**Kick-off: museum guide and reception robot**

A science museum wants a robot to greet visitors in its entrance hall and walk them to the exhibits. It speaks, shows a friendly face, turns to look at people, gestures with two arms and offers a touch screen. We plan five a year.

Where it works
- Level, dry indoor floors, in a crowd. It must step aside in any direction without turning first.
- At most 700 mm wide, 750 mm long with the arms in any position, and 1,200 mm high.
- At most 60 kg, so that two people can lift it over a sill.
- At least 1.5 m/s. A full stop must not tip it.
- The hall has open stairs. At 0.3 m/s it must stop by itself before any edge, whichever way it is moving.

Energy
- 12 V on board, and five hours' work at a mean 130 W.
- Overnight charging from the hall's 24 V, 10 A lead. It must not drive while plugged in.

People
- Children will pull the arms: 150 N at the tip, in any direction, must break nothing. In mid-swing an arm must yield to less than 20 N at the tip.
- Touching the base anywhere must stop it. It also needs a latching emergency stop.
- An adult 0.8 m away, with eyes at 1.6 m, must see the whole face.
- The museum's pages are laid out for a 10.1 inch upright touch screen. Children must reach it.

Money and making
- Aim for EUR 14,000 a robot in parts and labour, and EUR 10,000 for all tooling.
- We are a small robot workshop. We have no laminating room and nobody who lays up glass fibre, and five a year will not pay for steel moulds.
- Staff must be able to change a battery or a wheel with hand tools.

The designer's answer:

**What the hall asks of the base**

I take 51 kg as the nominal mass and 56 kg as the upper estimate. Stepping aside without turning rules out two driven wheels with castors. Three omni wheels would do it, but they tip more easily between their feet. Four mecanum wheels, 100 mm across, stand on a wheelbase of 320 mm and a track of 362 mm.

Each wheel gets 0.8 N m rated and 2 N m peak. Peak thrust is 4 × 2 / 0.05 = 160 N, so the robot brakes at 160 / 51 = 3.14 m/s². With the wheels 160 mm ahead of the middle, it would tip only if its centre of mass were above 9.81 × 160 / 3.14 = 500 mm. I hold the layout to 340 mm. At 400 rpm it runs at 2.1 m/s.

**Twenty-four kilograms, as low as they go**

Five hours at 130 W need 650 Wh. Lithium cells would save about 17 kg, but they cost more and need their own protection. The mass limit leaves room for lead, and lead keeps the robot upright, so cost decides. Four 12 V, 22 Ah blocks in parallel give 1,056 Wh; 80% of that is 845 Wh. In so short a discharge lead gives only about 85% of its rated capacity: 845 × 0.85 = 718 Wh, or 5.5 h. Blocks of 18 Ah in the same case would save 2 kg, but last only 4.5 h. They stand on a deck just above the wheels, with their middle 200 mm above the floor. Each has its own fuse, and four chargers feed them through one common bus.

**A chassis cut from sheet**

The bottom plate is 3 mm aluminium, laser-cut. Milled acetal walls, 10 mm thick, stand on it and take M5 threads in their edges. The deck and the sides of the battery bay are PVC, which insulates the batteries. Four sawn aluminium posts carry the computer, power tray, screen, shoulders and neck. None of this needs tooling.

A gearmotor in line with each axle would meet its opposite number in the middle. So each motor lies beside its axle and drives it by a 1:1 toothed belt. The axle runs in two 6001 bearings in a turned housing. With their centres 36 mm apart and the wheel 53 mm outside the nearer one, a wheel load of 137 N puts 137 × 89 / 36 = 339 N on that bearing, far below its static rating of 2.36 kN.

**Stairs on every side**

Eight infrared sensors look down, two for each wheel: one ahead or behind, one aslant outside. The tightest case is sideways, where the sensor leads the wheel's middle by 41 mm. From 0.3 m/s the stop takes 0.3² / (2 × 2.86) = 15.7 mm at 56 kg, which leaves 25.3 mm, or 84 ms, to react. The sensor uses 17 ms. The outer sensors sit over the wheel wells on small brackets, because the wells must stay open to the rim for a wheel to come off.

**Arms that children pull**

The arm's tip hangs 383 mm below its axis, so 150 N sideways is 57 N m. No small servo's bearing takes that. A separate steel shaft carries the arm in two bearings, 36 mm apart, a 6303 inside and a 6003 close to the arm: 57 / 0.036 = 1.6 kN each, against static ratings of 6.55 and 3.25 kN.

A push along the swing is a different problem. Limiting the servo's current helps only against a slow hand, because a knock must spin the rotor up through 202:1. A slip clutch in the arm's hub would let the arm slide past its end stop. So a dry clutch sits between servo and shaft, and the stop stays on the arm's side. Seven disc springs press with 710 N: 710 × (0.4 × 12.9 + 0.2 × 5.5) = 4.4 N m. The screw that presses them is set to give 4.5 N m, or 12 N at the tip. That is above the drive's 2.8 N m and below the servo's stall at 7.6 N m. The arm's own weight, 5.7 N about 55 mm from the axis at the rear stop, asks about 0.3 N m.

At the end stop, 150 N along the swing puts 57 / 0.019 = 3.0 kN on a 6 mm pin. With a lever of 3.5 mm that is about 500 MPa in bending, so the pin is a dowel hardened to at least 550 HV, with a strength of over 1,700 MPa. The same force, 58 mm from the outer bearing, also puts (3.0 × 58 + 0.15 × 106) / 36 = 5.3 kN on the inner one. That would dent a second 6003, so the inner one is the 6303, in a wider part of the housing.

**Cables through a turning neck**

A servo on the neck's axis would block the cables. It stands beside the axis instead and turns a hollow shaft through a 24:40 belt. The bore of 19 mm passes a USB plug. The head, about 3.5 kg, needs 3.5 × 0.18² × 7.9 = 0.9 N m to reach 90°/s in 0.2 s; the drive is rated at 2 N m. Two 6005 bearings carry the shaft. A small outrigger supports the free end of the servo's pulley. A pin in a slot stops the head just past 80° each way.

**A smooth body without laminating**

The body is a bell: wide at the floor for the wheels, narrow at the neck so that the arms hang inside the bumper's width. Injection moulds are out, and printing shells of this size costs too much for each robot. I form the body from 3 mm ABS in two halves, with 3° of draft. The head has a narrow collar and a wide middle, and would not leave a simple forming tool, so it is moulded by rotation in PA6. Small shapes with undercuts, and the arms, are printed in nylon powder.

**A face behind dark acrylic**

A smoked visor is pierced only for the cameras. Printed light guides bring nine blue dots to each eye, and a red LED matrix draws the mouth. A black mask frames them. Its mouth window reaches 25 mm above the smile's top row, so an adult looking down at atan(720 / 800) = 42° still sees the top row.

**Stopping, sensing and wiring**

Four contact strips ring the base. A pressed strip, a broken strip lead, the stop button or the charging plug each drops the relay that feeds all seven drives. A laser scanner and twelve sonars slow the robot earlier. Wheels, gearmotors, servos, scanner, cameras, computer and screen are bought. Motor leads rise through the deck; one loom climbs between the posts and twists over a free length below the neck.

**Building and servicing**

The drives go onto their walls first, then walls, deck, wheels, boards, tower, shoulders and neck. Batteries slide in from behind, before the shells. The head is built on the bench, mostly through its face, and plugged in through a rear hatch. The arms come off with one screw each, and then six more free the rear shell. Behind it, four screws free the bar that holds the batteries. A rear wheel comes off with one screw, after its sensor bracket's two; for a front wheel, two lug screws under the neck plate free the front shell first.

**Check against the brief**

- Width: met, 601 mm. Length: met, 658 mm over the bumper; the arms stay within it. Height: met, 1,050 mm.
- Mass: 51 to 56 kg estimated, brakes and rated scanner not counted; to be weighed.
- Any direction, and speed: met, 2.1 m/s by gearing.
- Tipping: to be tested on the first robot.
- Stairs: calculated to the wheels' middles; the rollers also touch the floor 16 mm further out, which leaves 31 ms. A drop that comes just after a reading has begun may need two, 34 ms, so quicker sensors are needed, and then a test. Above 0.3 m/s the sensors are too late, so the motor boards limit speed to 0.2 m/s unless the scanner's map, with the stairs marked in it by hand as the scanner can't see a drop, shows none within stopping distance plus the robot's error of place; if it loses its place, 0.2 m/s holds.
- 12 V on board: met. Five hours: met by calculation with new batteries, 718 / 130 = 5.5 h; to be tested. Once they have lost a tenth of their capacity they fall short, so they must be changed by then, or be larger. Over five hours new ones leave 13 W for the brakes' coils and the rated scanner, so the brakes may be open only while it drives; to be measured.
- Charging: 88 Ah at 12 A is 7.3 h, plus topping up, at 8 A from the lead: met. No driving while plugged in: met.
- Arm, 150 N: bearings and pin hold by calculation; the printed arm is to be tested. The arms swing only from 20° back to 15° forward, for small gestures, as a pull must not tip the robot either. Only 51 × 9.81 × 0.16 = 80 N m keep it standing lengthways, and 91 N m sideways. With an arm raised to 70° its tip would be 0.61 m up, and a level pull would give 150 × 0.61 = 92 N m. At 15° the worst push, up and back on a tip 0.44 m from the rear wheels' foot, gives 150 × 0.44 = 66 N m. Sideways, 0.54 m from the far wheels' foot, it is 81 N m, close to the limit and to be tested. Where the rollers touch 16 mm further in, it is 79 of only 83 N m, so this isn't shown until mass and centre of mass are measured; if they fall short, the track must grow.
- Yielding under 20 N: 8 to 15 N if friction varies by 30%, and up to 1 N more against the arm's weight; to be set and tested on each robot.
- Touch stop: missed above the bumper. The strips feel a push of 20 N all round, but only from 34 to 88 mm above the floor. They are only 5 mm thick, so at speed the robot relies on scanner and sonars. Touch foil behind the rest of the skirt must drop the relay too, and so, above 0.2 m/s only, must a dearer scanner rated to protect people, or a visitor at the screen would stop head and arms. It needs 24 V and a larger seat and groove; where it is blind, 0.2 m/s holds. Emergency stop: met, a latching button on the back cuts all seven drives.
- Face and screen: the view of the mouth is to be tried on the first head. The screen is an upright 10.1 inch touch monitor with its middle 615 mm up, within a child's reach: met. Two 2 W loudspeakers in the head let it speak; whether they carry in a full hall is to be tried.
- Battery and wheel changes with hand tools: met.
- Cost: not costed, neither the robot's EUR 14,000 nor the EUR 10,000 for three forming tools (two shells and the curved visor) and the head's mould; both need quotes before release. Lead batteries, formed shells, laser-cut plates and bought drives serve it; the rated scanner and the brakes strain it.

I accept some weak spots. The arms may sink when power goes off. There is no holding brake and no suspension, so the floor must be level. A child could push it to the stairs, though: the wheels need brakes that close without power, and room for them. They must close just after the motors have stopped it, as both together could tip it. The long bonds between unlike plastics need watching in the first heat test.

**Not yet in the model that follows**

- Before release: touch foil (its cut round groove, feet and tabs, a circuit that also drops the relay when a lead breaks, and a trial with sleeves and shoes), scanner (its type, seat, groove and 24 V supply), brakes (their type, and room for them on the drives), quicker ground sensors.

design.py (build123d, millimetres) builds the pieces and their assembly, and ends with product, the parts list, where each made piece names the folder of its shop programs. Its other words: bodies: what moves as one, the first standing still; joins: how the copies of a body hold; joints: a tree, each at 0 in the pose drawn; couples: gears, screws, belts and cables; rolls: how it runs on the floor; cables: drawn only; order: each copy with the way it comes from, and how far; show: about six seconds of the product at work; along: threaded on before the wire is fixed; yearly: how many are made in a year; spec: the ratings, loads, sizes and flows of such a product; drives: what moves each axis; tools: tool points with their payload; tolerances: datums, sizes and fits that matter, by piece. Part 1 of 4:

FILE: design.py
"""Museum guide robot: a mecanum base under a bell-shaped body, two flippers and a turning head."""

import functools
import math
from bisect import bisect
from itertools import accumulate

from build123d import *


def ring(count, across, start=45):
    """Points evenly spaced on a circle."""
    return [(across / 2 * math.cos(math.radians(start + 360 * k / count)), across / 2 * math.sin(math.radians(start + 360 * k / count))) for k in range(count)]


def corners(wide, high, x=0, y=0):
    """The four corners of a hole pattern."""
    return [(x + i * wide / 2, y + j * high / 2) for i in (-1, 1) for j in (-1, 1)]


def pair(apart, x=0, y=0):
    return [(x - apart / 2, y), (x + apart / 2, y)]


def place(origin, z=(0, 0, 1), x=None):
    return Location(Plane(origin, x_dir=x, z_dir=z))


def across(x, y, z):
    """A frame whose z points to the robot's left and whose y points up."""
    return place((x, y, z), (1, 0, 0), (0, 1, 0))


def facing(x, y, z, way=-1):
    """A frame whose z points ahead (or back, with way 1) and whose y points up."""
    return place((x, y, z), (0, way, 0), (-way, 0, 0))


def on(frames, points, z=0, under=False):
    """A place at each point of each frame, at height z; turned over for what goes in from under it."""
    return [f * Pos(x, y, z) * Rot(180 * under, 0, 0) for f in (frames if isinstance(frames, list) else [frames]) for x, y in points]


def mirrored(frame):
    """The same place on the robot's other side."""
    p, z = frame.position, Plane(frame).z_dir
    return place((-p.X, p.Y, p.Z), (-z.X, z.Y, z.Z))


def sin(degrees):
    return math.sin(math.radians(degrees))


def cos(degrees):
    return math.cos(math.radians(degrees))


HERE, MIDDLE = Location(), [(0, 0)]
UP, DOWN = (Align.CENTER, Align.CENTER, Align.MIN), (Align.CENTER, Align.CENTER, Align.MAX)
PITCH = {3: 0.5, 4: 0.7, 5: 0.8, 6: 1.0}  # ISO metric coarse
CLEAR = {3: 3.4, 4: 4.5, 5: 5.5, 6: 6.6}  # ISO 273 medium
LEAD_IN, BOND, PRESS = 0.5, 0.1, 0.02

# ---- Body shells. Rows: height, radius, and how far the front and the rear arc's centre stand off the neck's axis
WALL, DRAFT = 3, 3
SEAM_GAP = 0.5  # two formed halves, with a seam under the arms
SKIRT_Z, SKIRT_TOP, SKIRT_R, NECK_Z, NECK_R, NECK_GAP = 20, 156, 289, 782, 130, 2
FRONT, REAR = -1, 1
SKIRT_OFF = {FRONT: 38, REAR: 24}
BODY_ROWS = [(SKIRT_TOP, SKIRT_R, SKIRT_OFF[FRONT], SKIRT_OFF[REAR]), (167, 285, 40, 25), (175, 275, 45, 26), (180, 265, 50, 28), (188, 255, 56, 30), (206, 246, 62, 32), (250, 236, 65, 34),
             (335, 210, 65, 34), (415, 186, 57, 31), (495, 165, 44, 25), (610, 144, 22, 13), (690, 135, 7, 4), (735, 131, 1, 1), (NECK_Z, NECK_R, 0, 0)]
COVE_SHARE = 0.13
BAND_Z, BAND_HIGH, BAND_T, STRIP_T = 34, 54, 4, 5
STRIP_HOLE, STRIP_HOLE_Z, STRIP_HOLE_TURN = 5, 70, 86  # for the leads of the contact strips behind the band
GROOVE_Z, GROOVE_HIGH, GROOVE_WIDE, GROOVE_BACK, GROOVE_CORNER, GROOVE_COVE = 124, 27, 564, -262, 7, 10
SCANNER_GAP, CHANNEL_WALL, CHANNEL_FLANGE = 104, 2.5, 12
CHANNEL_END = -83  # just behind the groove's end, where the back wall is still 2 thick
SCREEN_LEAN, SCREEN_WINDOW, WINDOW_CORNER = 20, (135, 220), 3.5
SCREEN = place((0, -139, 615), (0, -cos(SCREEN_LEAN), sin(SCREEN_LEAN)), (1, 0, 0))
SCREEN_RECESS = dict(wide=147, high=232, deep=50, side=42, brow=34, sill=190)
PANEL_LEAN = 10
PANEL = place((0, 144, 625), (0, cos(PANEL_LEAN), sin(PANEL_LEAN)), (-1, 0, 0))  # the switches' recess in the back
PANEL_RECESS = dict(wide=56, high=136, deep=24, side=28, brow=28, sill=40)
PANEL_HOLE, PANEL_HOLES = 22.5, [(0, 40), (0, -8), (0, -44)]  # IEC 60947-5-1, 22 mm: stop, key switch, charging socket
VENT_SIZE, VENTS = (110, 7), [(0, 390 + 16 * k) for k in range(6)]  # behind the computer
SONAR_Z, SONAR_D, SONAR_HOLE = 272, 16, 16.5
SONAR_TURNS = {FRONT: (-80, -44, 0, 44, 80), REAR: range(-84, 85, 28)}
TOUCH_D, TOUCH_T, TOUCH_AT, CROWN_TOUCH_Z = 20, 4, {FRONT: (560, 70), REAR: (600, 50)}, 1040  # height and turn of the touch sensors
FOOT_TURNS, FOOT_R, FOOT_WIDE, FOOT_HIGH, FOOT_T, FOOT_PLAY = (-82, 0, 82), 268, 30, 30, 8, 0.5
LUG_TURN, LUG_IN, LUG_R, LUG_WIDE, LUG_HIGH = 68, 105, 113, 24, 20
TAB_Y, TAB_Z, TAB_SIZE, SKIRT_TAB_Z, SKIRT_TAB_HIGH, INSERT_HOLE = 12, 450, (46, 80, 9), 104, 28, 5

# ---- Head. Rows: height, half width, y of the widest place, depth ahead of it and behind it, fullness ahead and behind
HEAD_Z, HEAD_TOP, HEAD_BACK, HEAD_EDGE = NECK_Z + NECK_GAP, 1050, 208, 1.5
HEAD_ROWS = [(HEAD_Z, NECK_R, 0, NECK_R, NECK_R, 2, 2), (796, 135, -1, 133, 133, 2, 2), (809, 148, -9, 137, 146, 2.1, 2), (823, 173, -26, 140, 178, 2.3, 2), (845, 207, -45, 142, 228, 2.6, 1.9),
             (874, 237, -58, 144, 270, 2.8, 1.8), (904, 251, -63, 146, 285, 2.9, 1.8), (932, 253, -64, 145, 275, 2.9, 1.8), (960, 244, -64, 139, 246, 2.9, 1.8), (986, 223, -63, 127, 206, 2.8, 1.9),
             (1010, 188, -61, 108, 162, 2.6, 2), (1028, 143, -58, 84, 118, 2.4, 2), (1043, 80, -55, 48, 64, 2.1, 2), (HEAD_TOP, 0, -54, 0, 0, 2, 2)]
EAR_Y, EAR_Z, EAR_RISE, EAR_LONG, EAR_HIGH = -15, 980, 33, 62, 40
VISOR_T, MASK_T, MASK_RIM, MASK_NEST = 2, 2, 3, 45  # the mask lies aslant in the printer's room
REBATE_DEEP, REBATE_GAP, LEDGE, FACE_WAY, FACE_WAY_CORNER = VISOR_T + BOND + MASK_T, 1, 5, 216, 12
VISOR_BOSS_AT, VISOR_BOSS, VISOR_BOSS_DEEP, VISOR_BOSS_HOLE, VISOR_WASHER, VISOR_PAD_T = (132, 948), 9, 11.5, 15, 25, 5
VISOR_EDGE = [(0, 1014), (42, 1011), (80, 1002), (112, 997), (145, 995), (178, 995), (201, 987), (212, 969), (206, 948), (185, 935), (155, 923), (128, 904), (100, 878), (72, 856), (38, 844), (0, 842)]
CAMERA_Z, CAMERA_APART, WEBCAM_Z, LENS_HOLE, TWIN_HOLE = 974, 132, 925, 38, (68, 40)
EYE_X, EYE_Z, EYE_RING, EYE_LEDS, EYE_PIPE, EYE_BACK = 181, 962, 38, 9, 7, -128
EYE_HOLES = [EYE_PIPE + 0.4] + [EYE_PIPE + 1] * (EYE_LEDS - 1)  # the top pipe locates the guide
EYE_DOTS = [(EYE_X + x, EYE_Z + z) for x, z in ring(EYE_LEDS, EYE_RING, 90)]
EYE_CUP = 46.6
EYE_SEAT_BACK = -146  # the seats behind the mask end flat here, before they thin out on the steep side
MOUTH_LEAN, DOT_PITCH, DOT_D = 15, 6, 4.4
MOUTH = place((0, -186, 880), (0, -cos(MOUTH_LEAN), -sin(MOUTH_LEAN)), (1, 0, 0))  # the matrix's face, close behind the visor
MATRIX_SIZE, MATRIX_GAP, MATRIX_SOCKET_X, MATRIX_SCREWS = (32 * DOT_PITCH, 8 * DOT_PITCH, 10), 0.5, 76, pair(110, 0, 31)
MOUTH_WINDOW, WEBCAM_COLLAR = [(95, 914), (95, 886), (62, 860), (36, 856)], 42  # high enough to show the whole smile to one who looks down at 50 degrees
SMILE = [(12, 14), (9, 13), (0, 12), (0, 10), (0, 7), (0, 3)]  # first and last dot of each row, counted from the middle
MOUTH_DOTS = [(s * (k + 0.5) * DOT_PITCH, (1.5 - row) * DOT_PITCH) for row, (a, b) in enumerate(SMILE) for k in range(a, b + 1) for s in (-1, 1)]
CHEEK_X, CHEEK_Z, CHEEK_D, CHEEK_DEEP, CHEEK_FLANGE = 229, 909, 50, 26, 56  # a lens, as the painted wall passes no light
RING_BOARD_D = 43
BROW_HOLE, BROW_HOLES, FOREHEAD_HOLE_Z = 4, [(115 + 19 * k, 1007) for k in range(4)], 1023
CHIN_SLOT, CHIN_SLOTS = (50, 11), pair(70, 0, 816)
CHIN_SUNK, CHIN_RECESS = 4, dict(wide=56, high=27, deep=14, side=12, brow=28, sill=14)  # each slot lies in a dish with a sill
GRILLE_Z, GRILLE_TURN, GRILLE_HOLE, GRILLE = 985, 112, 3, [(0, 0), *ring(6, 14, 0), *ring(12, 28, 0)]
SPEAKER_D, SPEAKER_SEAT = 40, 18
HATCH_Y, HATCH_Z, HATCH_SIZE, HATCH_CORNER = 140, 902, (220, 104), 40  # a hand reaches the head's plugs from behind
CAP_GAP, CAP_SEAT, CAP_SCREWS, RIVET_HOLE = 0.8, 6, corners(256, 44), 6
HEAD_VENT, HEAD_VENTS = 6, [(0, 0), *ring(6, 24, 0)]

# ---- Arms, as they hang. Rows: height, inner face, edge and outer face in x, middle in y, half breadth, toe-in of the front edge
SHOULDER_Y, SHOULDER_Z, ARM_POSE, ARM_BACK, ARM_AHEAD = 28, 688, 15, 20, 15  # raised further ahead, a pull of 150 N could tip the robot
ARM_ROWS = [(305, 242, 243, 244, -34, 0, 0), (312, 237, 243, 249, -30, 27, 4), (332, 230, 241, 256, -17, 49, 9), (370, 221, 237, 264, 8, 67, 16), (425, 208, 229, 271, 33, 80, 19),
            (495, 191, 213, 273, 47, 86, 17), (570, 174, 195, 265, 50, 86, 11), (640, 158, 177, 247, 42, 81, 4), (690, 151, 166, 224, 33, 72, 0), (725, 148, 159, 202, 29, 60, 0),
            (750, 146, 153, 180, 27, 44, 0), (765, 145, 149, 161, 25, 26, 0), (772, 145, 146, 147, 24, 0, 0)]
ARM_WALL, ARM_NEST = 2.5, 52  # the arm lies aslant in the printer's room
ARM_SEAT, ARM_BOSS, ARM_BOSS_HIGH, ARM_PAD = 152, 62, 30, 6
ARM_RIB_T, ARM_RIB_Y, ARM_RIB_END, ARM_RIB_NOTCH, ARM_RIB_LEAN = 3, 27, (218, -150), (44, 130), 12  # two webs tie the socket to both skins, and run out in a notch
ARM_SCREW_X, ARM_SCREW_R, ARM_SCREW_WAY, ARM_SLEEVE, HUB_FLATS = 166, 27, 11, 9, 38
COLLAR_D, COLLAR_X, HUB_D, HUB_T, HUB_SPIGOT, COLLAR_HOLE = 64, 142, 80, 9, 46, 46
SHOULDER_HOLE, SHOULDER_HOLE_Y = 48, (12, SHOULDER_Y)  # a slot, open to the seam, so that the rear shell comes off past the shoulder housings

# ---- Chassis and wheel drives
BOTTOM_Z, BOTTOM_T, BOTTOM_R, DECK_Z, DECK_T, DECK_SIZE, DECK_CORNER = 18, 3, 279, 110, 6, (430, 442), 70
EDGE_BREAK = 0.3
FLOOR, DECK_TOP, MID_Y = BOTTOM_Z + BOTTOM_T, DECK_Z + DECK_T, -7
PLATE_T, WALL_X, WALL_LONG = 10, 132, 400
WHEEL_D, WHEEL_WIDE, WHEEL_X, WHEELBASE, ROLLERS, ROLLER_D, ROLLER_LONG, WHEEL_WELL, WELL_X = 100, 50, 181, 320, 9, 18, 46, 98, 153
AXLE_Z = WHEEL_D / 2
BELT_PITCH, BELT_WIDE, BELT_T, PULLEY_WIDE, WHEEL_TEETH, WHEEL_BELT = 5, 9, 2.2, 13, 24, 320  # HTD 5M
MOTOR_OFF = (WHEEL_BELT - WHEEL_TEETH * BELT_PITCH) / 2
PULLEY_X, MOTOR_SHAFT, MOTOR_PILOT, MOTOR_SCREWS = WALL_X + 6, 8, 18, ring(4, 26)
MOTOR_PLATE, MOTOR_PLATE_T, MOTOR_PLATE_SCREWS, TENSION, MOTOR_WAY = (78, 46), 3, corners(58, 30), 4, 37
SHAFT_D, BEARING_6001, BEARING_6003, BEARING_6005, BEARING_688 = 12, (12, 17.1, 28, 8), (17, 22.8, 35, 10), (25, 32, 47, 12), (8, 10.6, 16, 5)  # bore, inner ring, outside, width
KEY_4, KEY_5 = (4, 3.5, 7.8), (5, 5.5, 10.8)  # DIN 6885 A: its width, and from the axis to the floor of its seat and of the hub's keyway
AXLE_KEY, ARM_KEY = (KEY_4, 9, 45), (KEY_5, 65, 22)  # its size, where it starts, and its length
HOUSING_D, HOUSING_LONG, FLANGE_T, HOUSING_SCREWS, END_THREAD = 34, 44, 6, ring(4, 45), 14
# Turned pieces: (diameter, from, to) along the axis
AXLE_HOUSING = [(HOUSING_D, -HOUSING_LONG, -PLATE_T - FLANGE_T), (56, -PLATE_T - FLANGE_T, -PLATE_T), (HOUSING_D - 0.04, -PLATE_T, 0)]
SEAT_6003, SEAT_6005 = BEARING_6003[2] - PRESS, BEARING_6005[2] - PRESS
END_FLOAT = 0.1  # the outer rings of axles, shoulders and neck have this room, so that clamping the inner rings doesn't load the balls
AXLE_HOUSING_BORE = [(BEARING_6001[2], -HOUSING_LONG, 8 + END_FLOAT - HOUSING_LONG), (24, 8 + END_FLOAT - HOUSING_LONG, -8), (BEARING_6001[2], -8, 0)]
SLIP, NIP = 0.02, 0.5  # a sliding seat's play; how far a shaft ends short of the washer that clamps what is on it
AXLE = [(SHAFT_D + PRESS / 4, NIP - HOUSING_LONG, 0), (16, 0, 5), (SHAFT_D - SLIP, 5, WHEEL_X + WHEEL_WIDE / 2 - WALL_X - NIP)]
WALL_SCREWS, CROSS_SCREWS, EDGE_THREAD, CABLE_HOLE = (-115, 0, 115), (-75, 75), 14, 14
CROSS_Y, WALL_WAY_Y = (WALL_LONG - PLATE_T) / 2, 15
CHASSIS_SCREWS = [(s * (WALL_X - PLATE_T / 2), u) for s in (1, -1) for u in WALL_SCREWS] + [(u, s * CROSS_Y) for s in (-1, 1) for u in CROSS_SCREWS]
SCANNER_Y, SCANNER_Z, SCANNER_SIZE, SCANNER_SCREWS, SHELF_SCREWS, SHELF_DROP = GROOVE_BACK, 80, 50, [(-20, -20), (20, 20)], pair(40, 0, 5), 36
HOOD_D, HOOD_WALL, HOOD_Z, HOOD_SPAN, HOOD_TAB, HOOD_SCREWS = 90, 1.6, 122.5, (12, 33), (64, 20, 8), pair(50, 0, 44)
# Two sensors guard each wheel, one ahead and one aslant outside it: toward any edge one of them leads the wheel's middle by 25 more than the stop from 0.3 m/s takes, and the rollers' outer contact by 9 more
GROUND_AHEAD, CORNER_R, CORNER_TURN, GROUND_WINDOW, GROUND_SCREWS = corners(280, 496), 275, 54, (28, 10), pair(38)
SENSOR_BRACKET_WIDE, SENSOR_BRACKET_ARC, SENSOR_BRACKET_R = 16, (86, 104), 272  # about the centre of the skirt's arc
SENSOR_BRACKET_SCREWS = [(SENSOR_BRACKET_R * cos(turn), SENSOR_BRACKET_R * sin(turn)) for turn in (99, 103.5)]
LIGHT_LONG, LIGHT_LEDS, LIGHTS = 200, 6, [(0, -278, 0), (238, 0, 90), (0, 278, 180), (-238, 0, 270)]
LIGHT_HOLE, LIGHT_HOLE_AT = 6, (-94, 0)
EARTH_AT, EARTH_TAG_T = (60, MID_Y), 1

# ---- Battery bay and upper frame
BATTERY, BATTERIES, TERMINALS, TERMINAL_Z, TERMINAL_THREAD = (181, 77, 167), 4, pair(156, 0, 25.5), 163, 8
FUSE_SIZE, FUSE_OFF, FUSE_LUG, LINER = (44, 16, 12), 38, 6, (180, 310)
BATTERY_Y = [(k - (BATTERIES - 1) / 2) * BATTERY[1] for k in range(BATTERIES)]
PAD_T, PAD_SQUEEZED, FOAM_T, FOAM_SQUEEZED, BAR_Z, BAR_HIGH, SHEET_T, BEND_R = 10, 7, 3, 2, 200, 44, 3, 4
BAY_X, BAY_LONG, BAY_TOP, BAY_SCREWS = BATTERY[0] / 2 + 1.5, BATTERIES * BATTERY[1] + 2 * PAD_SQUEEZED, 305, (-140, 0, 140)
BAY_HOLES = [(s * (BAY_X + PLATE_T / 2), u) for s in (1, -1) for u in BAY_SCREWS]
BAR_SCREWS = corners(2 * BAY_X + PLATE_T, 24)
BOARD_T, BOARD_HOLE, BOARD_EDGE, BOARD_CORNER, SPACER_LONG = 1.6, 3.2, 4.5, 3, 6
MOTOR_BOARD, MANAGEMENT_BOARD, FACE_BOARD = (100, 64), (190, 70), (80, 64)
MANAGEMENT_PROPS = pair(90, 0, -9)  # two more screws, against the push of its plugs
MOTOR_BOARD_Z, TOP_ROW_Z, BAY_WAY_Z = 165, 243, 292
FUSE_BOX_Y, FUSE_BOX_SCREWS, BUS_STUDS, RELAY_Y, RELAY_SCREWS = -62, pair(100), {"plus": (39, 22), "minus": (39, -22)}, 72, pair(48)
DRIVE_FUSE_Y, DRIVE_FUSE_SIZE, MIDI_STUDS, UPRIGHT_EARS = 18, (24, 48, 24), 30, [(0, -30), (0, 30)]  # ISO 8820-5, SF 30
CHARGERS, CHARGER_SCREWS = corners(368, 124), [(0, -42), (0, 42)]
MOTOR_Y = WHEELBASE / 2 - MOTOR_OFF
DECK_WAY, DECK_WAY_X = 18, BAY_X + 20
DECK_WAYS = [(s * DECK_WAY_X, u) for s in (1, -1) for u in (-MOTOR_Y, 0, MOTOR_Y)]
# Where the keyed plugs stand on the boards
MOTOR_PLUGS = dict(supply=(10, 25), motor=(38, 0), encoder=(-22, -25), bus_in=(-44.5, 10), bus_out=(-44.5, -10))
MANAGEMENT_PLUGS = dict(bus=(24, -27), supply=(45, 27), relay=(29, 27), stop=(17, 27), inertial=(-2, 27), servos=(-20, 27), usb=(-42, 27), crown=(-66, 27), drive=(66, 27),
                        rear_sonars=(-88, 9), front_sonars=(88, 9), rear_bumpers=(-88, -9), front_bumpers=(88, -9),
                        **{f"ground{k}": (12 * k - 78, -27) for k in range(8)}, **{f"light{k}": (9 * k + 50, -27) for k in range(4)})
FACE_PLUGS = dict(supply=(-22, -26), usb=(-5, -26), audio=(20, -26), matrix=(-14, 26))
FACE_SIDE_PLUGS = dict(cheek=pair(68, 0, -13), eye=pair(68, 0, -2), speaker=pair(68, 0, 13))
POST, POST_X, POST_Y, NECK_PLATE_Z, FRAME_T = 16, 67, (-52, 72), 725, 5
POST_Z = BAY_TOP + FRAME_T
POSTS = [(s * POST_X, y) for s in (1, -1) for y in POST_Y]
FRAME_X, IMU_SCREWS, READER_Y, READER_SCREWS = POST_X + POST / 2, pair(24), -128, pair(80)
RESISTOR_Y, RESISTOR_SCREWS, SOCKET_Y, SOCKET_SIZE, SOCKET_SCREWS = -81, [(-20, -10.7), (20, 10.7)], 140, (44, 24, 16), pair(56)
UPPER_DECK_TAPS = IMU_SCREWS + [(x, y + v) for y, points in ((READER_Y, READER_SCREWS), (RESISTOR_Y, RESISTOR_SCREWS), (SOCKET_Y, SOCKET_SCREWS)) for x, v in points]
CLIP_Z, CLIP_BORE, CLIP_OFF, CLIP_WIDE = 595, 13, 17, 12
COMPUTER_Z, TRAY_SIZE, TRAY_SCREWS = 425, 180, corners(2 * POST_X, 120)
POWER_Z, POWER_SIZE, POWER_UP, POWER_SCREWS, DRIVE_BOX_UP, CONVERTER_UP, CONVERTER_SIZE = 406, (136, 208), 30, corners(POST_Y[1] - POST_Y[0], 128), -28, 34, (88, 44, 25)
TOP_UNITS, TOP_UNIT_SIZE = pair(60, 0, 96), (50, 48, 20)  # the battery protector and the fuse block
ITX_SCREWS = [*pair(157.5, 0, -80), (-78.75, 75), (78.75, 52)]  # Mini-ITX
PORTS_Y, SUPPLY_AT = 83, (-64, -47)
SCREEN_SIZE, VESA = (160, 245, 20), corners(75, 75)  # VESA 75
SCREEN_BACK, BRACKET_HIGH, BRACKET_SCREW_Z = -WALL - FOAM_SQUEEZED - SCREEN_SIZE[2], 104, (565, 605)

# ---- Servos, shoulders and neck
SERVO, SERVO_SCREWS, SERVO_EAR, HORN_D, HORN_HIGH, HORN_SCREWS = (35, 56, 36), corners(22, 70, 0, -11), 3.5, 30, 6, ring(4, 23)
SHOULDER_T, SHOULDER_PLATE_Z, SHOULDER_POST_Z = 6, (636, 724), (648, 697)
SHOULDER_X = FRAME_X + SHOULDER_T
SHOULDER_SCREWS, STOP_R, STOP_PIN, STOP_PIN_Z, OVERRUN = ring(4, 61), 19, 6, (-5, 11), 2
STANDOFF_FLATS, STANDOFF_LONG, STANDOFF_STUD, STANDOFF_THREAD = 5.5, 16, 5, 7  # M3; they make room for the clutch between servo and shaft
HORN_FACE, HORN_GAP, COUPLING_BUSH, COUPLING_LONG, COUPLING_POCKET = HORN_HIGH - SHOULDER_T - STANDOFF_LONG, 1, 7, 6, 8  # the gap leaves the shaft's place along its axis to its own bearings
# A dry slip clutch guards each shoulder servo's gears. Its screw sets it to 4.5 N m, over the drive's peak and under the servo's stall torque
LINING_Z, LINING, LINING_PLAY, CLUTCH_WEAR = -1, (30, 21, 2), 0.5, 0.5  # outside, bore, thickness; the wear that the screw can take up
SPRING_D, SPRING_BORE, SPRING_T, SPRING_FREE, SPRING_FITTED, SPRING_LAND, CLUTCH_SPRINGS = 14, 7.2, 0.8, 1.1, 0.9, 0.3, 7  # DIN 2093 A 14, stacked in series
SLIP_HUB = [(33, HORN_FACE + HORN_GAP, -SHOULDER_T), (31, -SHOULDER_T, LINING_Z)]
SLIP_BORE, SLIP_PLAY, SPRING_ROOM, SLIP_FLOOR_Z = 7, 0.05, 14.4, LINING_Z - 3
CLUTCH_FLATS, KEYED_PLAY, KEYED_T, CLUTCH_WASHER, CLUTCH_THREAD = 6, 0.2, 2, (9, 4.3, 0.8), 11  # ISO 7089, M4
SPRINGS_Z = SLIP_FLOOR_Z - KEYED_T
CLUTCH_WASHER_Z = SPRINGS_Z - CLUTCH_SPRINGS * SPRING_FITTED
# Two bearings, 36 apart: a pull of 150 N sideways at the flipper's tip (57 N m) loads each with 1.6 kN; the outer 6003 has a static rating of 3.25 kN
# At the end stop the inner one takes 5.3 kN, so it is a 6303, of 6.55 kN
BEARING_6303 = (17, 26.5, 47, 14)
SEAT_6303 = BEARING_6303[2] - PRESS
NOSE_END, SHOULDER_SPACER = COLLAR_X - SHOULDER_X, (27, 24)  # where the spacer starts, and its length
SHOULDER_BEARING_Z = (SHOULDER_SPACER[0] - BEARING_6303[3], sum(SHOULDER_SPACER))
SHOULDER_HOUSING = [(72, 0, FLANGE_T), (53, FLANGE_T, 31), (42, 31, NOSE_END)]
SHOULDER_HOUSING_BORE = [(48.5, 0, 12), (SEAT_6303, 12, SHOULDER_SPACER[0] + END_FLOAT), (31, SHOULDER_SPACER[0] + END_FLOAT, SHOULDER_BEARING_Z[1]), (SEAT_6003, SHOULDER_BEARING_Z[1], NOSE_END)]
SHAFT_FLANGE = (47, LINING_Z + LINING[2], STOP_PIN_Z[1])
SHOULDER_SHAFT = [(SLIP_BORE - SLIP_PLAY, CLUTCH_WASHER_Z + CLUTCH_WEAR, LINING_Z + CLUTCH_WEAR), (LINING[1] - LINING_PLAY, LINING_Z + CLUTCH_WEAR, SHAFT_FLANGE[1]), SHAFT_FLANGE,
                  (24, STOP_PIN_Z[1], SHOULDER_BEARING_Z[0]), (BEARING_6003[0] - SLIP, SHOULDER_BEARING_Z[0], 91)]
CLUTCH_FLATS_Z = (SHOULDER_SHAFT[0][1], SLIP_FLOOR_Z + CLUTCH_WEAR)
HUB = [(22.5, NOSE_END, ARM_SEAT - HUB_T - SHOULDER_X), (HUB_D, ARM_SEAT - HUB_T - SHOULDER_X, ARM_SEAT - SHOULDER_X), (HUB_SPIGOT - 0.1, ARM_SEAT - SHOULDER_X, 100)]
HUB_BORE = [(BEARING_6003[0], HUB[0][1], SHOULDER_SHAFT[-1][2] + NIP), (24, SHOULDER_SHAFT[-1][2] + NIP, HUB[-1][2])]
HUB_WASHER, HUB_THREAD = (22, 6.6, 2), 17  # DIN 440, M6
NECK_TOP, NECK_PLATE_R, NECK_PLATE_FRONT, NECK_RANGE = NECK_PLATE_Z + FRAME_T, 122, -64, 80
NECK_TEETH, NECK_SERVO_Y, NECK_PILOT, NECK_SCREWS = 40, 68.8, 54, ring(4, 68)  # the centres of a belt of 300
NECK_HOUSING = [(NECK_PILOT - 0.04, -4, 0), (80, 0, FLANGE_T), (60, FLANGE_T, 47)]
NECK_SPACER = (8, 20)  # where it starts, and its length
NECK_HOUSING_BORE = [(SEAT_6005, -4, NECK_SPACER[0] + END_FLOAT), (42, NECK_SPACER[0] + END_FLOAT, sum(NECK_SPACER)), (SEAT_6005, sum(NECK_SPACER), 40), (49, 40, 47)]
NECK_SHAFT, NECK_BORE = [(BEARING_6005[0] - SLIP, -37, 40), (31, 40, 48), (BEARING_6005[0] - SLIP, 48, 96)], 19  # a USB-A plug, 16 x 8, passes the bore
NECK_NUT, NECK_NUT_Z, NECK_PITCH, NECK_RELIEF, NECK_FLAT, NECK_FLAT_Z = (38, 7), -35, 1.5, (22.7, -29, -26), 11.5, (-26, -20)  # DIN 981, KM5
DOG_D, DOG_LONG, DOG_SCREW_LONG, DOG_HOLE, PLUG_WAY = 4, 3, 12, 4.1, 22  # ISO 4028, M6
PULLEY_SINK, PULLEY_PIN, PULLEY_PIN_IN, OUTRIGGER_DROP, OUTRIGGER_SIZE, OUTRIGGER_SCREWS = 3.5, (8, 24), 3, 16, (84, 28), pair(66)
SEAT_688 = BEARING_688[2] + SLIP  # the belt's pull stands still on the outer ring, so this one slides in; the turning inner ring is tight
HEAD_HUB, HEAD_SCREWS = [(104, -FLANGE_T, 0), (44, 0, 42)], ring(4, 84)
HEAD_HUB_BORE = [(BEARING_6005[0], HEAD_HUB[0][1], HEAD_HUB[1][2])]
NECK_STOP_R, NECK_STOP_DEEP, NECK_PIN, NECK_PIN_LONG, CLINCH_HOLE = 28, 6, 10, 12, 5.4
SET_SCREW_Z, SET_SCREW_TURN = CHIN_SLOTS[1][1], 13  # a key reaches it through a slot under the chin
HEAD_FLOOR, HEAD_PLATE_D, HEAD_PLATE_SCREWS = HEAD_Z + WALL, 214, ring(5, 196, 90)
UPRIGHT_Z, UPRIGHT_Y, UPRIGHT_TOP, UPRIGHT_WIDE, FOOT_BACK = HEAD_FLOOR + SHEET_T, -110, 942, 90, 40
CARRIER_Y, CARRIER_T, CARRIER_SCREWS, FACE_BOARD_Z = -126, 4, corners(72, 20, 0, 925), 872
CAMERA_SCREWS, WEBCAM_SCREWS, POST_FACE, CARRIER_POST, TAPPING_HOLE = pair(130, 0, CAMERA_Z), pair(38, 0, WEBCAM_Z), -160, 9, (2.3, 11)
UPRIGHT_WAYS = {CABLE_HOLE: pair(2 * -UPRIGHT_Y * sin(SET_SCREW_TURN) / cos(SET_SCREW_TURN), 0, SET_SCREW_Z), PLUG_WAY: [(0, WEBCAM_Z)]}


def board_holes(size, x=0, y=0):
    return corners(size[0] - 2 * BOARD_EDGE, size[1] - 2 * BOARD_EDGE, x, y)


def round_skirt(side, turn, r):
    """The point at that turn from the middle of a shell's arc."""
    return (r * sin(turn), side * (SKIRT_OFF[side] + r * cos(turn)))


def outward(side, turn, x, y, z):
    """An upright frame whose y points out through the shell."""
    return place((x, y, z), (0, 0, 1), (side * cos(turn), -sin(turn), 0))


FEET = [outward(s, t, *round_skirt(s, t, FOOT_R), FLOOR) for s in (FRONT, REAR) for t in FOOT_TURNS]
STRIP_HOLES = {s: [place((*round_skirt(s, t, SKIRT_R), STRIP_HOLE_Z), (sin(t), s * cos(t), 0)) for t in (STRIP_HOLE_TURN, -STRIP_HOLE_TURN)] for s in (FRONT, REAR)}
CORNERS = [outward(s, t, 0, s * SKIRT_OFF[s], FLOOR + SHEET_T) for s in (FRONT, REAR) for t in (CORNER_TURN, -CORNER_TURN)]
SENSOR_BRACKETS = [frame * (Rot(0, 180, 0) if over else Pos(0, 0, -SHEET_T)) for frame, over in zip(CORNERS, (True, False, False, True))]
SENSOR_BRACKET_SEATS = [Pos(x, y, FLOOR + SHEET_T) for x, y, _ in (p.position for p in on(SENSOR_BRACKETS, SENSOR_BRACKET_SCREWS))]
AHEAD_SENSORS = on(Pos(0, MID_Y, FLOOR), GROUND_AHEAD)
GROUND_SENSORS = AHEAD_SENSORS + on(CORNERS, [(0, CORNER_R)])
LUGS = [outward(s, t, 0, 0, NECK_TOP) for s in (FRONT, REAR) for t in (-LUG_TURN, LUG_TURN)]
STRIPS = [Pos(x, y + MID_Y, BOTTOM_Z) * Rot(0, 0, turn) for x, y, turn in LIGHTS]


def plan(places):
    return [(p.position.X, p.position.Y) for p in places]


# ---------------------------------------------------------------- Sculpted forms


def faired(rows, girth=1, first=None, last=None):
    """A smooth run through rows, as a function of the share of its length. first, last: the columns that are stationary at that end."""
    steps = [math.hypot(b[0] - a[0], b[girth] - a[girth]) for a, b in zip(rows, rows[1:])]
    rates = [[(v - u) / h for u, v in zip(a, b)] for a, b, h in zip(rows, rows[1:], steps)]
    slopes = [list(rates[0]), *([(p * k + q * h) / (h + k) for p, q in zip(a, b)] for a, b, h, k in zip(rates, rates[1:], steps, steps[1:])), list(rates[-1])]
    for end, columns in ((0, first), (-1, last)):
        for column in columns or ():
            slopes[end][column] = 0
    run = [0, *accumulate(steps)]

    def row(share):
        k = min(max(bisect(run, share * run[-1]) - 1, 0), len(steps) - 1)
        h = steps[k]
        t = (share * run[-1] - run[k]) / h
        return [(1 + 2 * t) * (1 - t) ** 2 * a + t * (1 - t) ** 2 * h * p + t * t * (3 - 2 * t) * b + t * t * (t - 1) * h * q for a, b, p, q in zip(rows[k], rows[k + 1], slopes[k], slopes[k + 1])]

    return row


body_row, head_row, arm_row = faired(BODY_ROWS, first=(1, 2, 3)), faired(HEAD_ROWS, last=(0,)), faired(ARM_ROWS, 5, (0,), (0,))


def reaches(rising, value, low=0.0, high=1.0):
    """Where a rising function takes that value."""
    for _ in range(30):
        low, high = ((low + high) / 2, high) if rising((low + high) / 2) < value else (low, (low + high) / 2)
    return low


def normal(point, share, turn):
    return (point(share, turn + 0.5) - point(share, turn - 0.5)).cross(point(share + 0.001, turn) - point(share - 0.001, turn)).normalized()


def lofted(point, shares, inset, around, at=HERE):
    """A solid through closed sections of a surface, inset along its normal."""
    wires = []
    for share in shares:
        points = [point(share, 360 * k / around) - normal(point, share, 360 * k / around) * inset for k in range(around)]
        if share in (shares[0], shares[-1]):
            points = [Vector(p.X, p.Y, sum(q.Z for q in points) / around) for p in points]
        wires.append(Wire([Edge.make_spline([(at * Pos(p)).position for p in points], periodic=True, parameters=list(range(around + 1)))]))
    return Solid.make_loft(wires)


def half_plan(side, r, off, past):
    """A shell's plan from seam to seam: a drafted flank, the arc's middle, the other flank."""
    x, y = r * cos(DRAFT), off + r * sin(DRAFT)
    edge = x + (y + past) * sin(DRAFT) / cos(DRAFT)
    return [(edge, -side * past), (x, side * y), (0, side * (off + r)), (-x, side * y), (-edge, -side * past)]


def body_section(side, share, inset, z=None):
    a, b = body_row(share), body_row(share + 0.0001)
    long = math.dist(a[:2], b[:2])
    lean = ((b[0] - a[0]) / long, (b[1] - a[1]) / long) if share else (1, 0)
    p = [Vector(x, y, a[0] + inset * lean[1] if z is None else z) for x, y in half_plan(side, a[1] - inset * lean[0], a[2 if side == FRONT else 3], 5 + inset)]
    return Wire([Edge.make_line(p[0], p[1]), Edge.make_three_point_arc(*p[1:4]), Edge.make_line(p[3], p[4]), Edge.make_line(p[4], p[0])])


@functools.cache
def body_form(side, inset=0):
    """Skirt, cove and cone of one half, solid; an inset one runs out at both ends."""
    skirt = Solid.extrude(Face(body_section(side, 0, inset, SKIRT_Z - 2 * inset)), (0, 0, SKIRT_TOP - SKIRT_Z + 2 * inset))
    cove = Solid.make_loft([body_section(side, COVE_SHARE * k / 14, inset) for k in range(15)])
    cone = Solid.make_loft([body_section(side, COVE_SHARE + (1 - COVE_SHARE) * k / 18, inset) for k in range(19)])
    return skirt.fuse(cove, cone, *([Solid.extrude(Face(body_section(side, 1, inset)), (0, 0, 2 * inset))] if inset else []))


def on_body(side, z, turn):
    """A frame on the outside of a shell, with z along its normal."""

    def point(share, turn):
        row = body_row(share)
        return Vector(row[1] * sin(turn), side * (row[2 if side == FRONT else 3] + row[1] * cos(turn)), row[0])

    share = reaches(lambda s: body_row(s)[0], z)
    return place(point(share, turn), normal(point, share, turn) * -side, (cos(turn), -side * sin(turn), 0) if not turn else None)


def on_flank(y, z):
    """The same on the rear shell's left flank."""

    def point(share, y):
        row = body_row(share)
        return Vector(half_plan(REAR, row[1], row[3], -y)[0][0], y, row[0])

    share = reaches(lambda s: body_row(s)[0], z)
    return place(point(share, y), normal(point, share, y), (-sin(DRAFT), cos(DRAFT), 0))


def recess(frame, wide, high, deep, side, brow, sill, grow=0):
    """A sunk flat with sloping walls; grown, it is the same from inside the shell."""
    wires = []
    for h in (-grow, deep):
        s, b, t = (flare * h / deep + grow * math.hypot(1, flare / deep) for flare in (side, sill, brow))
        outline = Wire.make_rect(wide + 2 * s, high + b + t)
        wires.append(frame * Pos(0, (t - b) / 2, h) * outline.fillet_2d(10 + s / 2 + grow / 2, outline.vertices()))
    return Solid.make_loft(wires, ruled=True)


def head_point(share, turn):
    z, half, y, ahead, behind, full_ahead, full_behind = head_row(share)
    full = (full_ahead + full_behind) / 2 - (full_ahead - full_behind) / 2 * cos(turn)
    r = (abs(cos(turn)) ** full + abs(sin(turn)) ** full) ** (-1 / full)
    u, v = -r * sin(turn), r * cos(turn)
    y += v * ((ahead + behind) / 2 + (behind - ahead) / 2 * math.tanh(2.5 * v) / math.tanh(2.5))
    ear = EAR_RISE * math.exp(-(((y - EAR_Y) / EAR_LONG) ** 2) - ((z - EAR_Z) / EAR_HIGH) ** 2) * min(half / NECK_R, 1)
    return Vector(half * u + ear * u**3, y, z)


def on_head(z, turn):
    """A frame on the outside of the head, turn degrees from the nose toward its left."""
    share = reaches(lambda s: head_row(s)[0], z)
    return place(head_point(share, 180 + turn), normal(head_point, share, 180 + turn))


def on_face(x, z):
    share = reaches(lambda s: head_row(s)[0], z)
    return on_head(z, reaches(lambda turn: head_point(share, 180 + turn).X, x, -90, 90))


@functools.cache
def head_form(inset=0):
    return lofted(head_point, [0.975 * k / 36 for k in range(37)], inset, 48)


def behind_visor(x, z):
    """A point of the visor's back, and the way from there into the head."""
    seen = Vector(x, 0, z)
    for _ in range(4):
        frame = on_face(seen.X, seen.Z)
        point = (frame * Pos(0, 0, -VISOR_T)).position
        seen += Vector(x - point.X, 0, z - point.Z)
    return point, -Plane(frame).z_dir


def rebate_plug(grow, wall=0, around=48):
    """Its sides stand square to the head, `grow` outside the visor's edge. With a wall, it is the inside of that wall, whose corners the melt blunts."""
    floor, edge, rows = REBATE_DEEP - VISOR_T, visor_outline().edge(), []
    side = [(2 * wall, -1), (wall, floor), (wall, floor + wall / 2), (0, floor + 3 * wall / 2)] if wall else [(0, -6), (0, floor + 5)]
    for p, t in ((edge @ (k / around), edge % (k / around)) for k in range(around)):
        point, deep = behind_visor(p.X, p.Y)
        out = deep.cross(Vector(-t.Y, 0, t.X)).cross(deep).normalized()
        row = [point + out * (grow + u) + deep * v for u, v in side]
        rows.append([Vector(row[0].X, -230, row[0].Z), *row, Vector(row[-1].X, -80, row[-1].Z)])
    return Solid.make_loft([Wire([Edge.make_spline(list(points), periodic=True, parameters=list(range(around + 1)))]) for points in zip(*rows)], ruled=True)


def chin_dish(x, z):
    """The floor of the dish round a slot."""
    skin = Plane(on_face(x, z - 0.8 * CHIN_SUNK))
    return place(skin.origin - skin.z_dir * CHIN_SUNK, skin.z_dir, Vector(0, 0, 1).cross(skin.z_dir))


@functools.cache
def rebated(wall=0):
    """The head's form, or the room inside a wall, with the rebate in which the visor lies flush and the dishes under the chin."""
    with BuildPart() as pad:
        add(rebate_plug(REBATE_GAP, wall))
        add(head_form(REBATE_DEEP + wall), mode=Mode.SUBTRACT)
    with BuildPart() as head:
        add(head_form(wall))
        add(pad.part, mode=Mode.SUBTRACT)
        add([recess(chin_dish(*slot), **CHIN_RECESS, grow=wall) for slot in CHIN_SLOTS], mode=Mode.SUBTRACT)
    return head.part


@functools.cache
def head_outside():
    """The head as it leaves the mould: closed under the collar, with a flat wall for the hatch."""
    with BuildPart() as head:
        add(rebated())
        split(bisect_by=Plane.XZ.offset(-HATCH_Y))
        with BuildSketch(Plane.YZ):
            Polygon((NECK_R - HEAD_EDGE - 1, HEAD_Z - 1), (NECK_R + 4, HEAD_Z - 1), (NECK_R + 4, HEAD_Z + HEAD_EDGE + 4), align=None)
        revolve(axis=Axis.Z, mode=Mode.SUBTRACT)
    return head.part


def arm_point(share, turn):
    z, inner, edge, outer, y, half, toe = arm_row(share)
    u = -sin(turn)
    return Vector(edge + toe * cos(turn) + u * ((outer - inner) / 2 + (outer + inner - 2 * edge) / 2 * u), y - SHOULDER_Y + half * cos(turn), z - SHOULDER_Z)


def visor_outline(grow=0):
    points = [Vector(x, z) for x, z in VISOR_EDGE + [(-x, z) for x, z in VISOR_EDGE[-2:0:-1]]]
    away = [(b - a).normalized() for a, b in zip(points[-1:] + points, points[1:] + points[:1])]
    return Face(Wire([Edge.make_spline([p + Vector(-t.Y, t.X) * grow for p, t in zip(points, away)], periodic=True)]))


SONARS = {side: [on_body(side, SONAR_Z, turn) for turn in SONAR_TURNS[side]] for side in (FRONT, REAR)}
LUG_REACH = [math.hypot(*plan([on_body(REAR, NECK_TOP + LUG_HIGH * k / 2, LUG_TURN)])[0]) for k in range(3)]  # the shell's outside at a lug's foot, middle and top
LUG_SCREW = place((0, LUG_REACH[1], LUG_HIGH / 2), (0, LUG_HIGH, LUG_REACH[0] - LUG_REACH[2]))
TAB = on_flank(TAB_Y, TAB_Z)
SKIRT_TAB = place((half_plan(REAR, SKIRT_R, SKIRT_OFF[REAR], -TAB_Y)[0][0], TAB_Y, SKIRT_TAB_Z), (cos(DRAFT), sin(DRAFT), 0), (-sin(DRAFT), cos(DRAFT), 0))
SHELL_SCREWS = [*(lug * LUG_SCREW for lug in LUGS[2:]), TAB, mirrored(TAB), SKIRT_TAB, mirrored(SKIRT_TAB)]
VISOR_BOSSES = [on_face(*VISOR_BOSS_AT), mirrored(on_face(*VISOR_BOSS_AT))]
SHOULDER_HOLES = [place((s * COLLAR_X, y, SHOULDER_Z), (s, 0, 0)) for s in (1, -1) for y in SHOULDER_HOLE_Y]
HATCH = facing(0, HATCH_Y, HATCH_Z, REAR)
CHEEK, EAR = on_face(CHEEK_X, CHEEK_Z), on_head(GRILLE_Z, GRILLE_TURN)
BROWS = [on_face(0, FOREHEAD_HOLE_Z), *(on_face(s * x, z) for s in (1, -1) for x, z in BROW_HOLES)]
GRILLES = [p for hole in on(EAR, GRILLE) for p in (hole, mirrored(hole))]


# ---------------------------------------------------------------- Features that many pieces share


def holes(points, d):
    with Locations(*points):
        Hole(d / 2)


def sunk(places, d, deep, above=0):
    with Locations(*(p * Pos(0, 0, above) for p in places)):
        Cylinder(d / 2, deep + above, align=DOWN, mode=Mode.SUBTRACT)


def tapped(places, d, deep):
    """Blind threads, with the core hole three pitches deeper."""
    sunk(places, d, deep)
    sunk(places, d - PITCH[d], deep + 3 * PITCH[d])


def stepped(steps, way=1):
    """The outline (r, z) of turned steps, with a lead-in on each standing edge; way -1 for a bore."""
    points = []
    for k, (d, z0, z1) in enumerate(steps):
        lead = min(LEAD_IN, (z1 - z0) / 3)
        before, after = (0 <= j < len(steps) and way * steps[j][0] > way * d for j in (k - 1, k + 1))
        points += [(d / 2, z0)] if before else [(d / 2 - way * lead, z0), (d / 2, z0 + lead)]
        points += [(d / 2, z1)] if after else [(d / 2, z1 - lead), (d / 2 - way * lead, z1)]
    return points


def turned(steps, bore=None):
    inside = stepped(bore, -1) if bore else [(0, steps[0][1]), (0, steps[-1][2])]
    with BuildSketch(Plane.XZ) as section:
        Polygon(*stepped(steps), *inside[::-1], align=None)
    revolve(section.sketch, Axis.Z)


def keyseat(size, start, long, mode=Mode.SUBTRACT):
    wide, floor, _ = size
    with BuildSketch(Plane.YZ.offset(floor)) as seat:
        with Locations((0, start + long / 2)):
            SlotOverall(long, wide, rotation=90)
    extrude(seat.sketch, wide, mode=mode)


def keyway(size, z0, z1):
    wide, _, floor = size
    with Locations((floor / 2, 0, z0)):
        Box(floor, wide, z1 - z0, align=UP, mode=Mode.SUBTRACT)

def plate(size, thick, corner=3, at=(0, 0), z=0):
    with BuildSketch(Plane.XY.offset(z)) as outline:
        with Locations(at):
            RectangleRounded(*size, corner)
    extrude(outline.sketch, thick)


def block(size, at=(0, 0, 0), mode=Mode.ADD):
    with Locations(at):
        Box(*size, align=UP, mode=mode)


def pegs(points, d, z0, z1):
    with Locations(*((x, y, z0) for x, y in points)):
        Cylinder(d / 2, z1 - z0, align=UP)


def angle(long, high, wide):
    """A bent bracket: its foot on z = 0 runs along +y from the outside of the upright."""
    with BuildSketch(Plane.YZ) as section:
        Polygon((0, 0), (long, 0), (long, SHEET_T), (SHEET_T, SHEET_T), (SHEET_T, high), (0, high), align=None)
        fillet(section.vertices().sort_by_distance((0, 0, 0))[0], BEND_R + SHEET_T)
        fillet(section.vertices().sort_by_distance((SHEET_T, SHEET_T, 0))[0], BEND_R)
    extrude(section.sketch, wide / 2, both=True)


def other_hand(piece):
    with BuildPart() as twin:
        add(piece)
        mirror(about=Plane.YZ, mode=Mode.REPLACE)
    return twin.part


# ---------------------------------------------------------------- Body shells and what is bonded to them

RECESSES = {FRONT: (SCREEN, SCREEN_RECESS), REAR: (PANEL, PANEL_RECESS)}
RECESS_EDGE = 3


def dished(side, inset):
    """A half with its recess, whose rim is rounded."""
    frame, sizes = RECESSES[side]
    with BuildPart() as half:
        add(body_form(side, inset))
        add(recess(frame, **sizes, grow=inset), mode=Mode.SUBTRACT)
        rim = [e for e in half.edges(Select.NEW) if Plane(frame).to_local_coords(e @ 0.5).Z > 0.1 - inset]
        fillet(rim, RECESS_EDGE + WALL - inset)
    return half.part


@functools.cache
def shell_room(side):
    """The inside of a shell: the shape of its forming tool."""
    return dished(side, WALL)


def formed_shell(side):
    add(dished(side, 0))
    add(shell_room(side), mode=Mode.SUBTRACT)
    split(bisect_by=Plane((0, side * SEAM_GAP, 0), z_dir=(0, side, 0)))
    sunk(SONARS[side], SONAR_HOLE, 3 * WALL, WALL)
    sunk(STRIP_HOLES[side], STRIP_HOLE, 2 * WALL, WALL)


def front_openings():
    """The screen's window and the scanner's groove, as seen from ahead."""
    with BuildSketch() as openings:
        with Locations((0, SCREEN.position.Z)):
            RectangleRounded(SCREEN_WINDOW[0], SCREEN_WINDOW[1] * cos(SCREEN_LEAN), WINDOW_CORNER)
        with Locations((0, GROOVE_Z + GROOVE_HIGH / 2)):
            RectangleRounded(GROOVE_WIDE, GROOVE_HIGH, GROOVE_CORNER)
    return openings.sketch


def vent_slots():
    with BuildSketch() as slots:
        with Locations(*VENTS):
            SlotOverall(*VENT_SIZE)
    return slots.sketch


def make_front_shell():
    with BuildPart() as shell:
        formed_shell(FRONT)
        extrude(Plane.XZ * front_openings(), 2 * SKIRT_R, dir=(0, -1, 0), mode=Mode.SUBTRACT)
    return shell.part


def make_rear_shell():
    with BuildPart() as shell:
        formed_shell(REAR)
        extrude(Plane.XZ * vent_slots(), SKIRT_R, dir=(0, 1, 0), mode=Mode.SUBTRACT)
        sunk(on(PANEL, PANEL_HOLES), PANEL_HOLE, 2 * WALL, WALL)
        sunk(SHOULDER_HOLES, SHOULDER_HOLE, 22)
        sunk(SHELL_SCREWS, CLEAR[4], 2 * WALL, WALL)
    return shell.part


@functools.cache
def make_left_scanner_channel():
    """Floor, roof and back wall of the scanner's groove, with the coves between them. It ends square inside the skirt."""
    r, top = SKIRT_R - WALL - BOND, GROOVE_Z + GROOVE_HIGH
    rise = -SKIRT_OFF[FRONT] - math.sqrt(r**2 - (GROOVE_WIDE / 2) ** 2) - GROOVE_BACK
    back_r = ((GROOVE_WIDE / 2) ** 2 + rise**2) / (2 * rise)
    skirt, back = [(0, -SKIRT_OFF[FRONT])], [(0, GROOVE_BACK + back_r)]
    with BuildPart() as channel:
        pegs(skirt, 2 * r, GROOVE_Z - CHANNEL_FLANGE, top + CHANNEL_WALL)
        sunk(on(HERE, skirt, GROOVE_Z - CHANNEL_WALL), 2 * (r - CHANNEL_WALL), CHANNEL_FLANGE)
        holes(back, 2 * (back_r - CHANNEL_WALL))
        with BuildSketch(Plane.XZ.offset(-back[0][1])):
            with Locations((back_r, GROOVE_Z)):
                RectangleRounded(SKIRT_R, GROOVE_HIGH, GROOVE_COVE, align=Align.MIN)
        revolve(axis=Axis((*back[0], 0), (0, 0, 1)), mode=Mode.SUBTRACT)
        with BuildSketch():
            with Locations((0, SCANNER_Y + SCANNER_GAP / 2)):
                SlotCenterToCenter(SCANNER_GAP, SCANNER_GAP, rotation=90)
        extrude(amount=top, mode=Mode.SUBTRACT)
        block((r, r, 2 * top), (r / 2 + BOND, CHANNEL_END - r / 2, 0), Mode.INTERSECT)
    return channel.part


def make_right_scanner_channel():
    return other_hand(make_left_scanner_channel())


def band_plan(side, inside, thick):
    """The plan of a layer that lies so far outside the skirt: its inner and its outer points."""
    skirt = half_plan(side, SKIRT_R, SKIRT_OFF[side], -0.5)
    away = [(cos(DRAFT), side * sin(DRAFT))] * 2 + [(0, side)] + [(-cos(DRAFT), side * sin(DRAFT))] * 2
    return [[(x + u * off, y + v * off) for (x, y), (u, v) in zip(skirt, away)] for off in (inside, inside + thick)]


def band(side, inside, thick):
    inner, outer = band_plan(side, inside, thick)
    with BuildPart() as strip:
        with BuildSketch():
            with BuildLine():
                ThreePointArc(*inner[1:4])
                ThreePointArc(*outer[1:4])
                Polyline(inner[1], inner[0], outer[0], outer[1])
                Polyline(inner[3], inner[4], outer[4], outer[3])
            make_face()
        extrude(amount=BAND_HIGH, dir=(0, 0, 1))
    return strip.part


def make_front_bumper_band():
    return band(FRONT, STRIP_T, BAND_T)


def make_rear_bumper_band():
    return band(REAR, STRIP_T, BAND_T)


def make_shell_foot():
    """Bonded inside the skirt, with its lip under the skirt's edge. It slides onto the bottom plate, whose rim takes a knock."""
    r, centre = SKIRT_R - WALL - BOND, [(0, -FOOT_R)]
    with BuildPart() as foot:
        pegs(centre, 2 * r, -BOTTOM_T, FOOT_HIGH)
        pegs(centre, 2 * r + WALL, -BOTTOM_T, SKIRT_Z - FLOOR - 2 * BOND)
        sunk(on(HERE, centre, FOOT_HIGH), 2 * r - 8, FOOT_HIGH - FOOT_T)
        sunk(on(HERE, centre), 2 * (BOTTOM_R + FOOT_PLAY), BOTTOM_T)
        block((FOOT_WIDE, 30, 2 * FOOT_HIGH), (0, 15, -BOTTOM_T), Mode.INTERSECT)
        chamfer([edge for edge in foot.edges().filter_by(Plane.XY) if abs(edge.center().Z) < BOND and edge.center().Y < BOTTOM_R - FOOT_R - 2], 1)
    return foot.part


def make_shell_lug():
    """Screwed to the neck plate from below. The front shell is bonded to two where they stand; the rear shell is screwed to two."""
    with BuildPart() as lug:
        Cone(*(r - WALL - 3 * BOND for r in LUG_REACH[::2]), LUG_HIGH, align=UP)
        block((LUG_WIDE, 30, LUG_HIGH), (0, LUG_IN + 15, 0), Mode.INTERSECT)
        sunk(on(HERE, [(0, LUG_R)], 0, True), INSERT_HOLE, 8)
        sunk([LUG_SCREW], INSERT_HOLE, 12.5)
    return lug.part


def seam_tab(frame, high):
    """Screwed to the rear shell, and bonded inside the front shell when the two are first closed. It keeps the seam shut and flush."""
    with BuildPart() as tab:
        for side, play in ((FRONT, BOND), (REAR, 3 * BOND)):
            with BuildPart():
                with Locations(frame * Pos(-TAB_Y, 0, -WALL - TAB_SIZE[2])):
                    Box(TAB_SIZE[0], high, 2 * TAB_SIZE[2], align=UP)
                add(body_form(side, WALL + play), mode=Mode.INTERSECT)
                split(bisect_by=Plane((0, -SEAM_GAP, 0), z_dir=(0, side, 0)))
        sunk([frame], INSERT_HOLE, WALL + TAB_SIZE[2] + 1)
    return tab.part


def make_skirt_tab():
    return seam_tab(SKIRT_TAB, SKIRT_TAB_HIGH)


@functools.cache
def make_left_seam_tab():
    return seam_tab(TAB, TAB_SIZE[1])


def make_right_seam_tab():
    return other_hand(make_left_seam_tab())


@functools.cache
def make_left_shoulder_collar():
    """The smaller of the two dark steps between body and arm."""
    with BuildPart() as collar:
        with BuildSketch(Plane.YZ.offset(COLLAR_X)):
            with Locations((SHOULDER_Y, SHOULDER_Z)):
                Circle(COLLAR_D / 2)
            with Locations((0, SHOULDER_Z)):
                SlotCenterToCenter(2 * SHOULDER_Y, COLLAR_HOLE, mode=Mode.SUBTRACT)
        extrude(amount=-30)
        split(bisect_by=Plane((0, SEAM_GAP, 0), z_dir=(0, 1, 0)))
        add(Pos(2 * BOND, 0, 0) * body_form(REAR), mode=Mode.SUBTRACT)
    return collar.part


def make_right_shoulder_collar():
    return other_hand(make_left_shoulder_collar())


# ---------------------------------------------------------------- Arms


@functools.cache
def make_left_arm():
    """Its socket takes the hub's two flats. A screw from behind clamps its steel sleeve to one of them, and keeps it on. Two webs lead a sideways pull into both skins."""
    nest = Rot(ARM_NEST, 0, 0)
    seat, screw = nest * across(ARM_SEAT, 0, 0), nest * facing(ARM_SCREW_X, 0, 0, REAR)
    with BuildPart() as room:
        add(lofted(arm_point, [0.1 + 0.79 * k / 20 for k in range(21)], ARM_WALL, 24, nest))
        sunk([seat], ARM_BOSS, 10, ARM_BOSS_HIGH)
        sunk([seat], HUB_D + 8, 10, ARM_PAD)
        sunk([screw], ARM_SCREW_WAY + 7, 0, 100)
        for y in (-ARM_RIB_Y, ARM_RIB_Y):
            with BuildSketch(Plane(nest * facing(0, y, 0))):
                with Locations(ARM_RIB_END):
                    Rectangle(ARM_SEAT, SHOULDER_Z, align=(Align.CENTER, Align.MIN))
                    Ellipse(*(size / 2 for size in ARM_RIB_NOTCH), rotation=ARM_RIB_LEAN, mode=Mode.SUBTRACT)
            extrude(amount=ARM_RIB_T / 2, both=True, mode=Mode.SUBTRACT)
    with BuildPart() as arm:
        add(lofted(arm_point, [0.008 + 0.984 * (1 - cos(180 * k / 32)) / 2 for k in range(33)], 0, 24, nest))
        with Locations(seat):
            Cylinder(HUB_D / 2 - 4, 10, align=UP)
        add(room.part, mode=Mode.SUBTRACT)
        sunk([seat], HUB_D + 2, 20)
        with BuildSketch(Plane(seat).offset(-1)):
            Circle(HUB_SPIGOT / 2 + BOND)
            with Locations((-BOND, 0)):
                Rectangle(HUB_FLATS + 2 * BOND, ARM_BOSS, mode=Mode.INTERSECT)
        extrude(amount=ARM_BOSS_HIGH + 3, mode=Mode.SUBTRACT)
        sunk([screw], ARM_SLEEVE, 0, ARM_SCREW_R)
        sunk([screw * Pos(0, 0, ARM_SCREW_R)], ARM_SCREW_WAY, 0, 100)
    return arm.part


def make_right_arm():
    return other_hand(make_left_arm())


# ---------------------------------------------------------------- Head


def head_openings():
    """The face's opening inside the rebate's ledge, a hole for each eye, and the slots under the chin."""
    with BuildSketch() as openings:
        add(visor_outline(-LEDGE))
        with Locations((0, WEBCAM_Z)):
            Rectangle(FACE_WAY, FACE_WAY, mode=Mode.INTERSECT)
        fillet([v for v in openings.vertices() if abs(v.X) > FACE_WAY / 2 - 1], FACE_WAY_CORNER)
        with Locations(*pair(2 * EYE_X, 0, EYE_Z)):
            Circle(EYE_CUP / 2 + 1.7)
        with Locations(*CHIN_SLOTS):
            SlotOverall(*CHIN_SLOT)
    return openings.sketch


def hatch_opening():
    with BuildSketch() as opening:
        with Locations((0, HATCH_Z)):
            RectangleRounded(*HATCH_SIZE, HATCH_CORNER)
    return opening.sketch
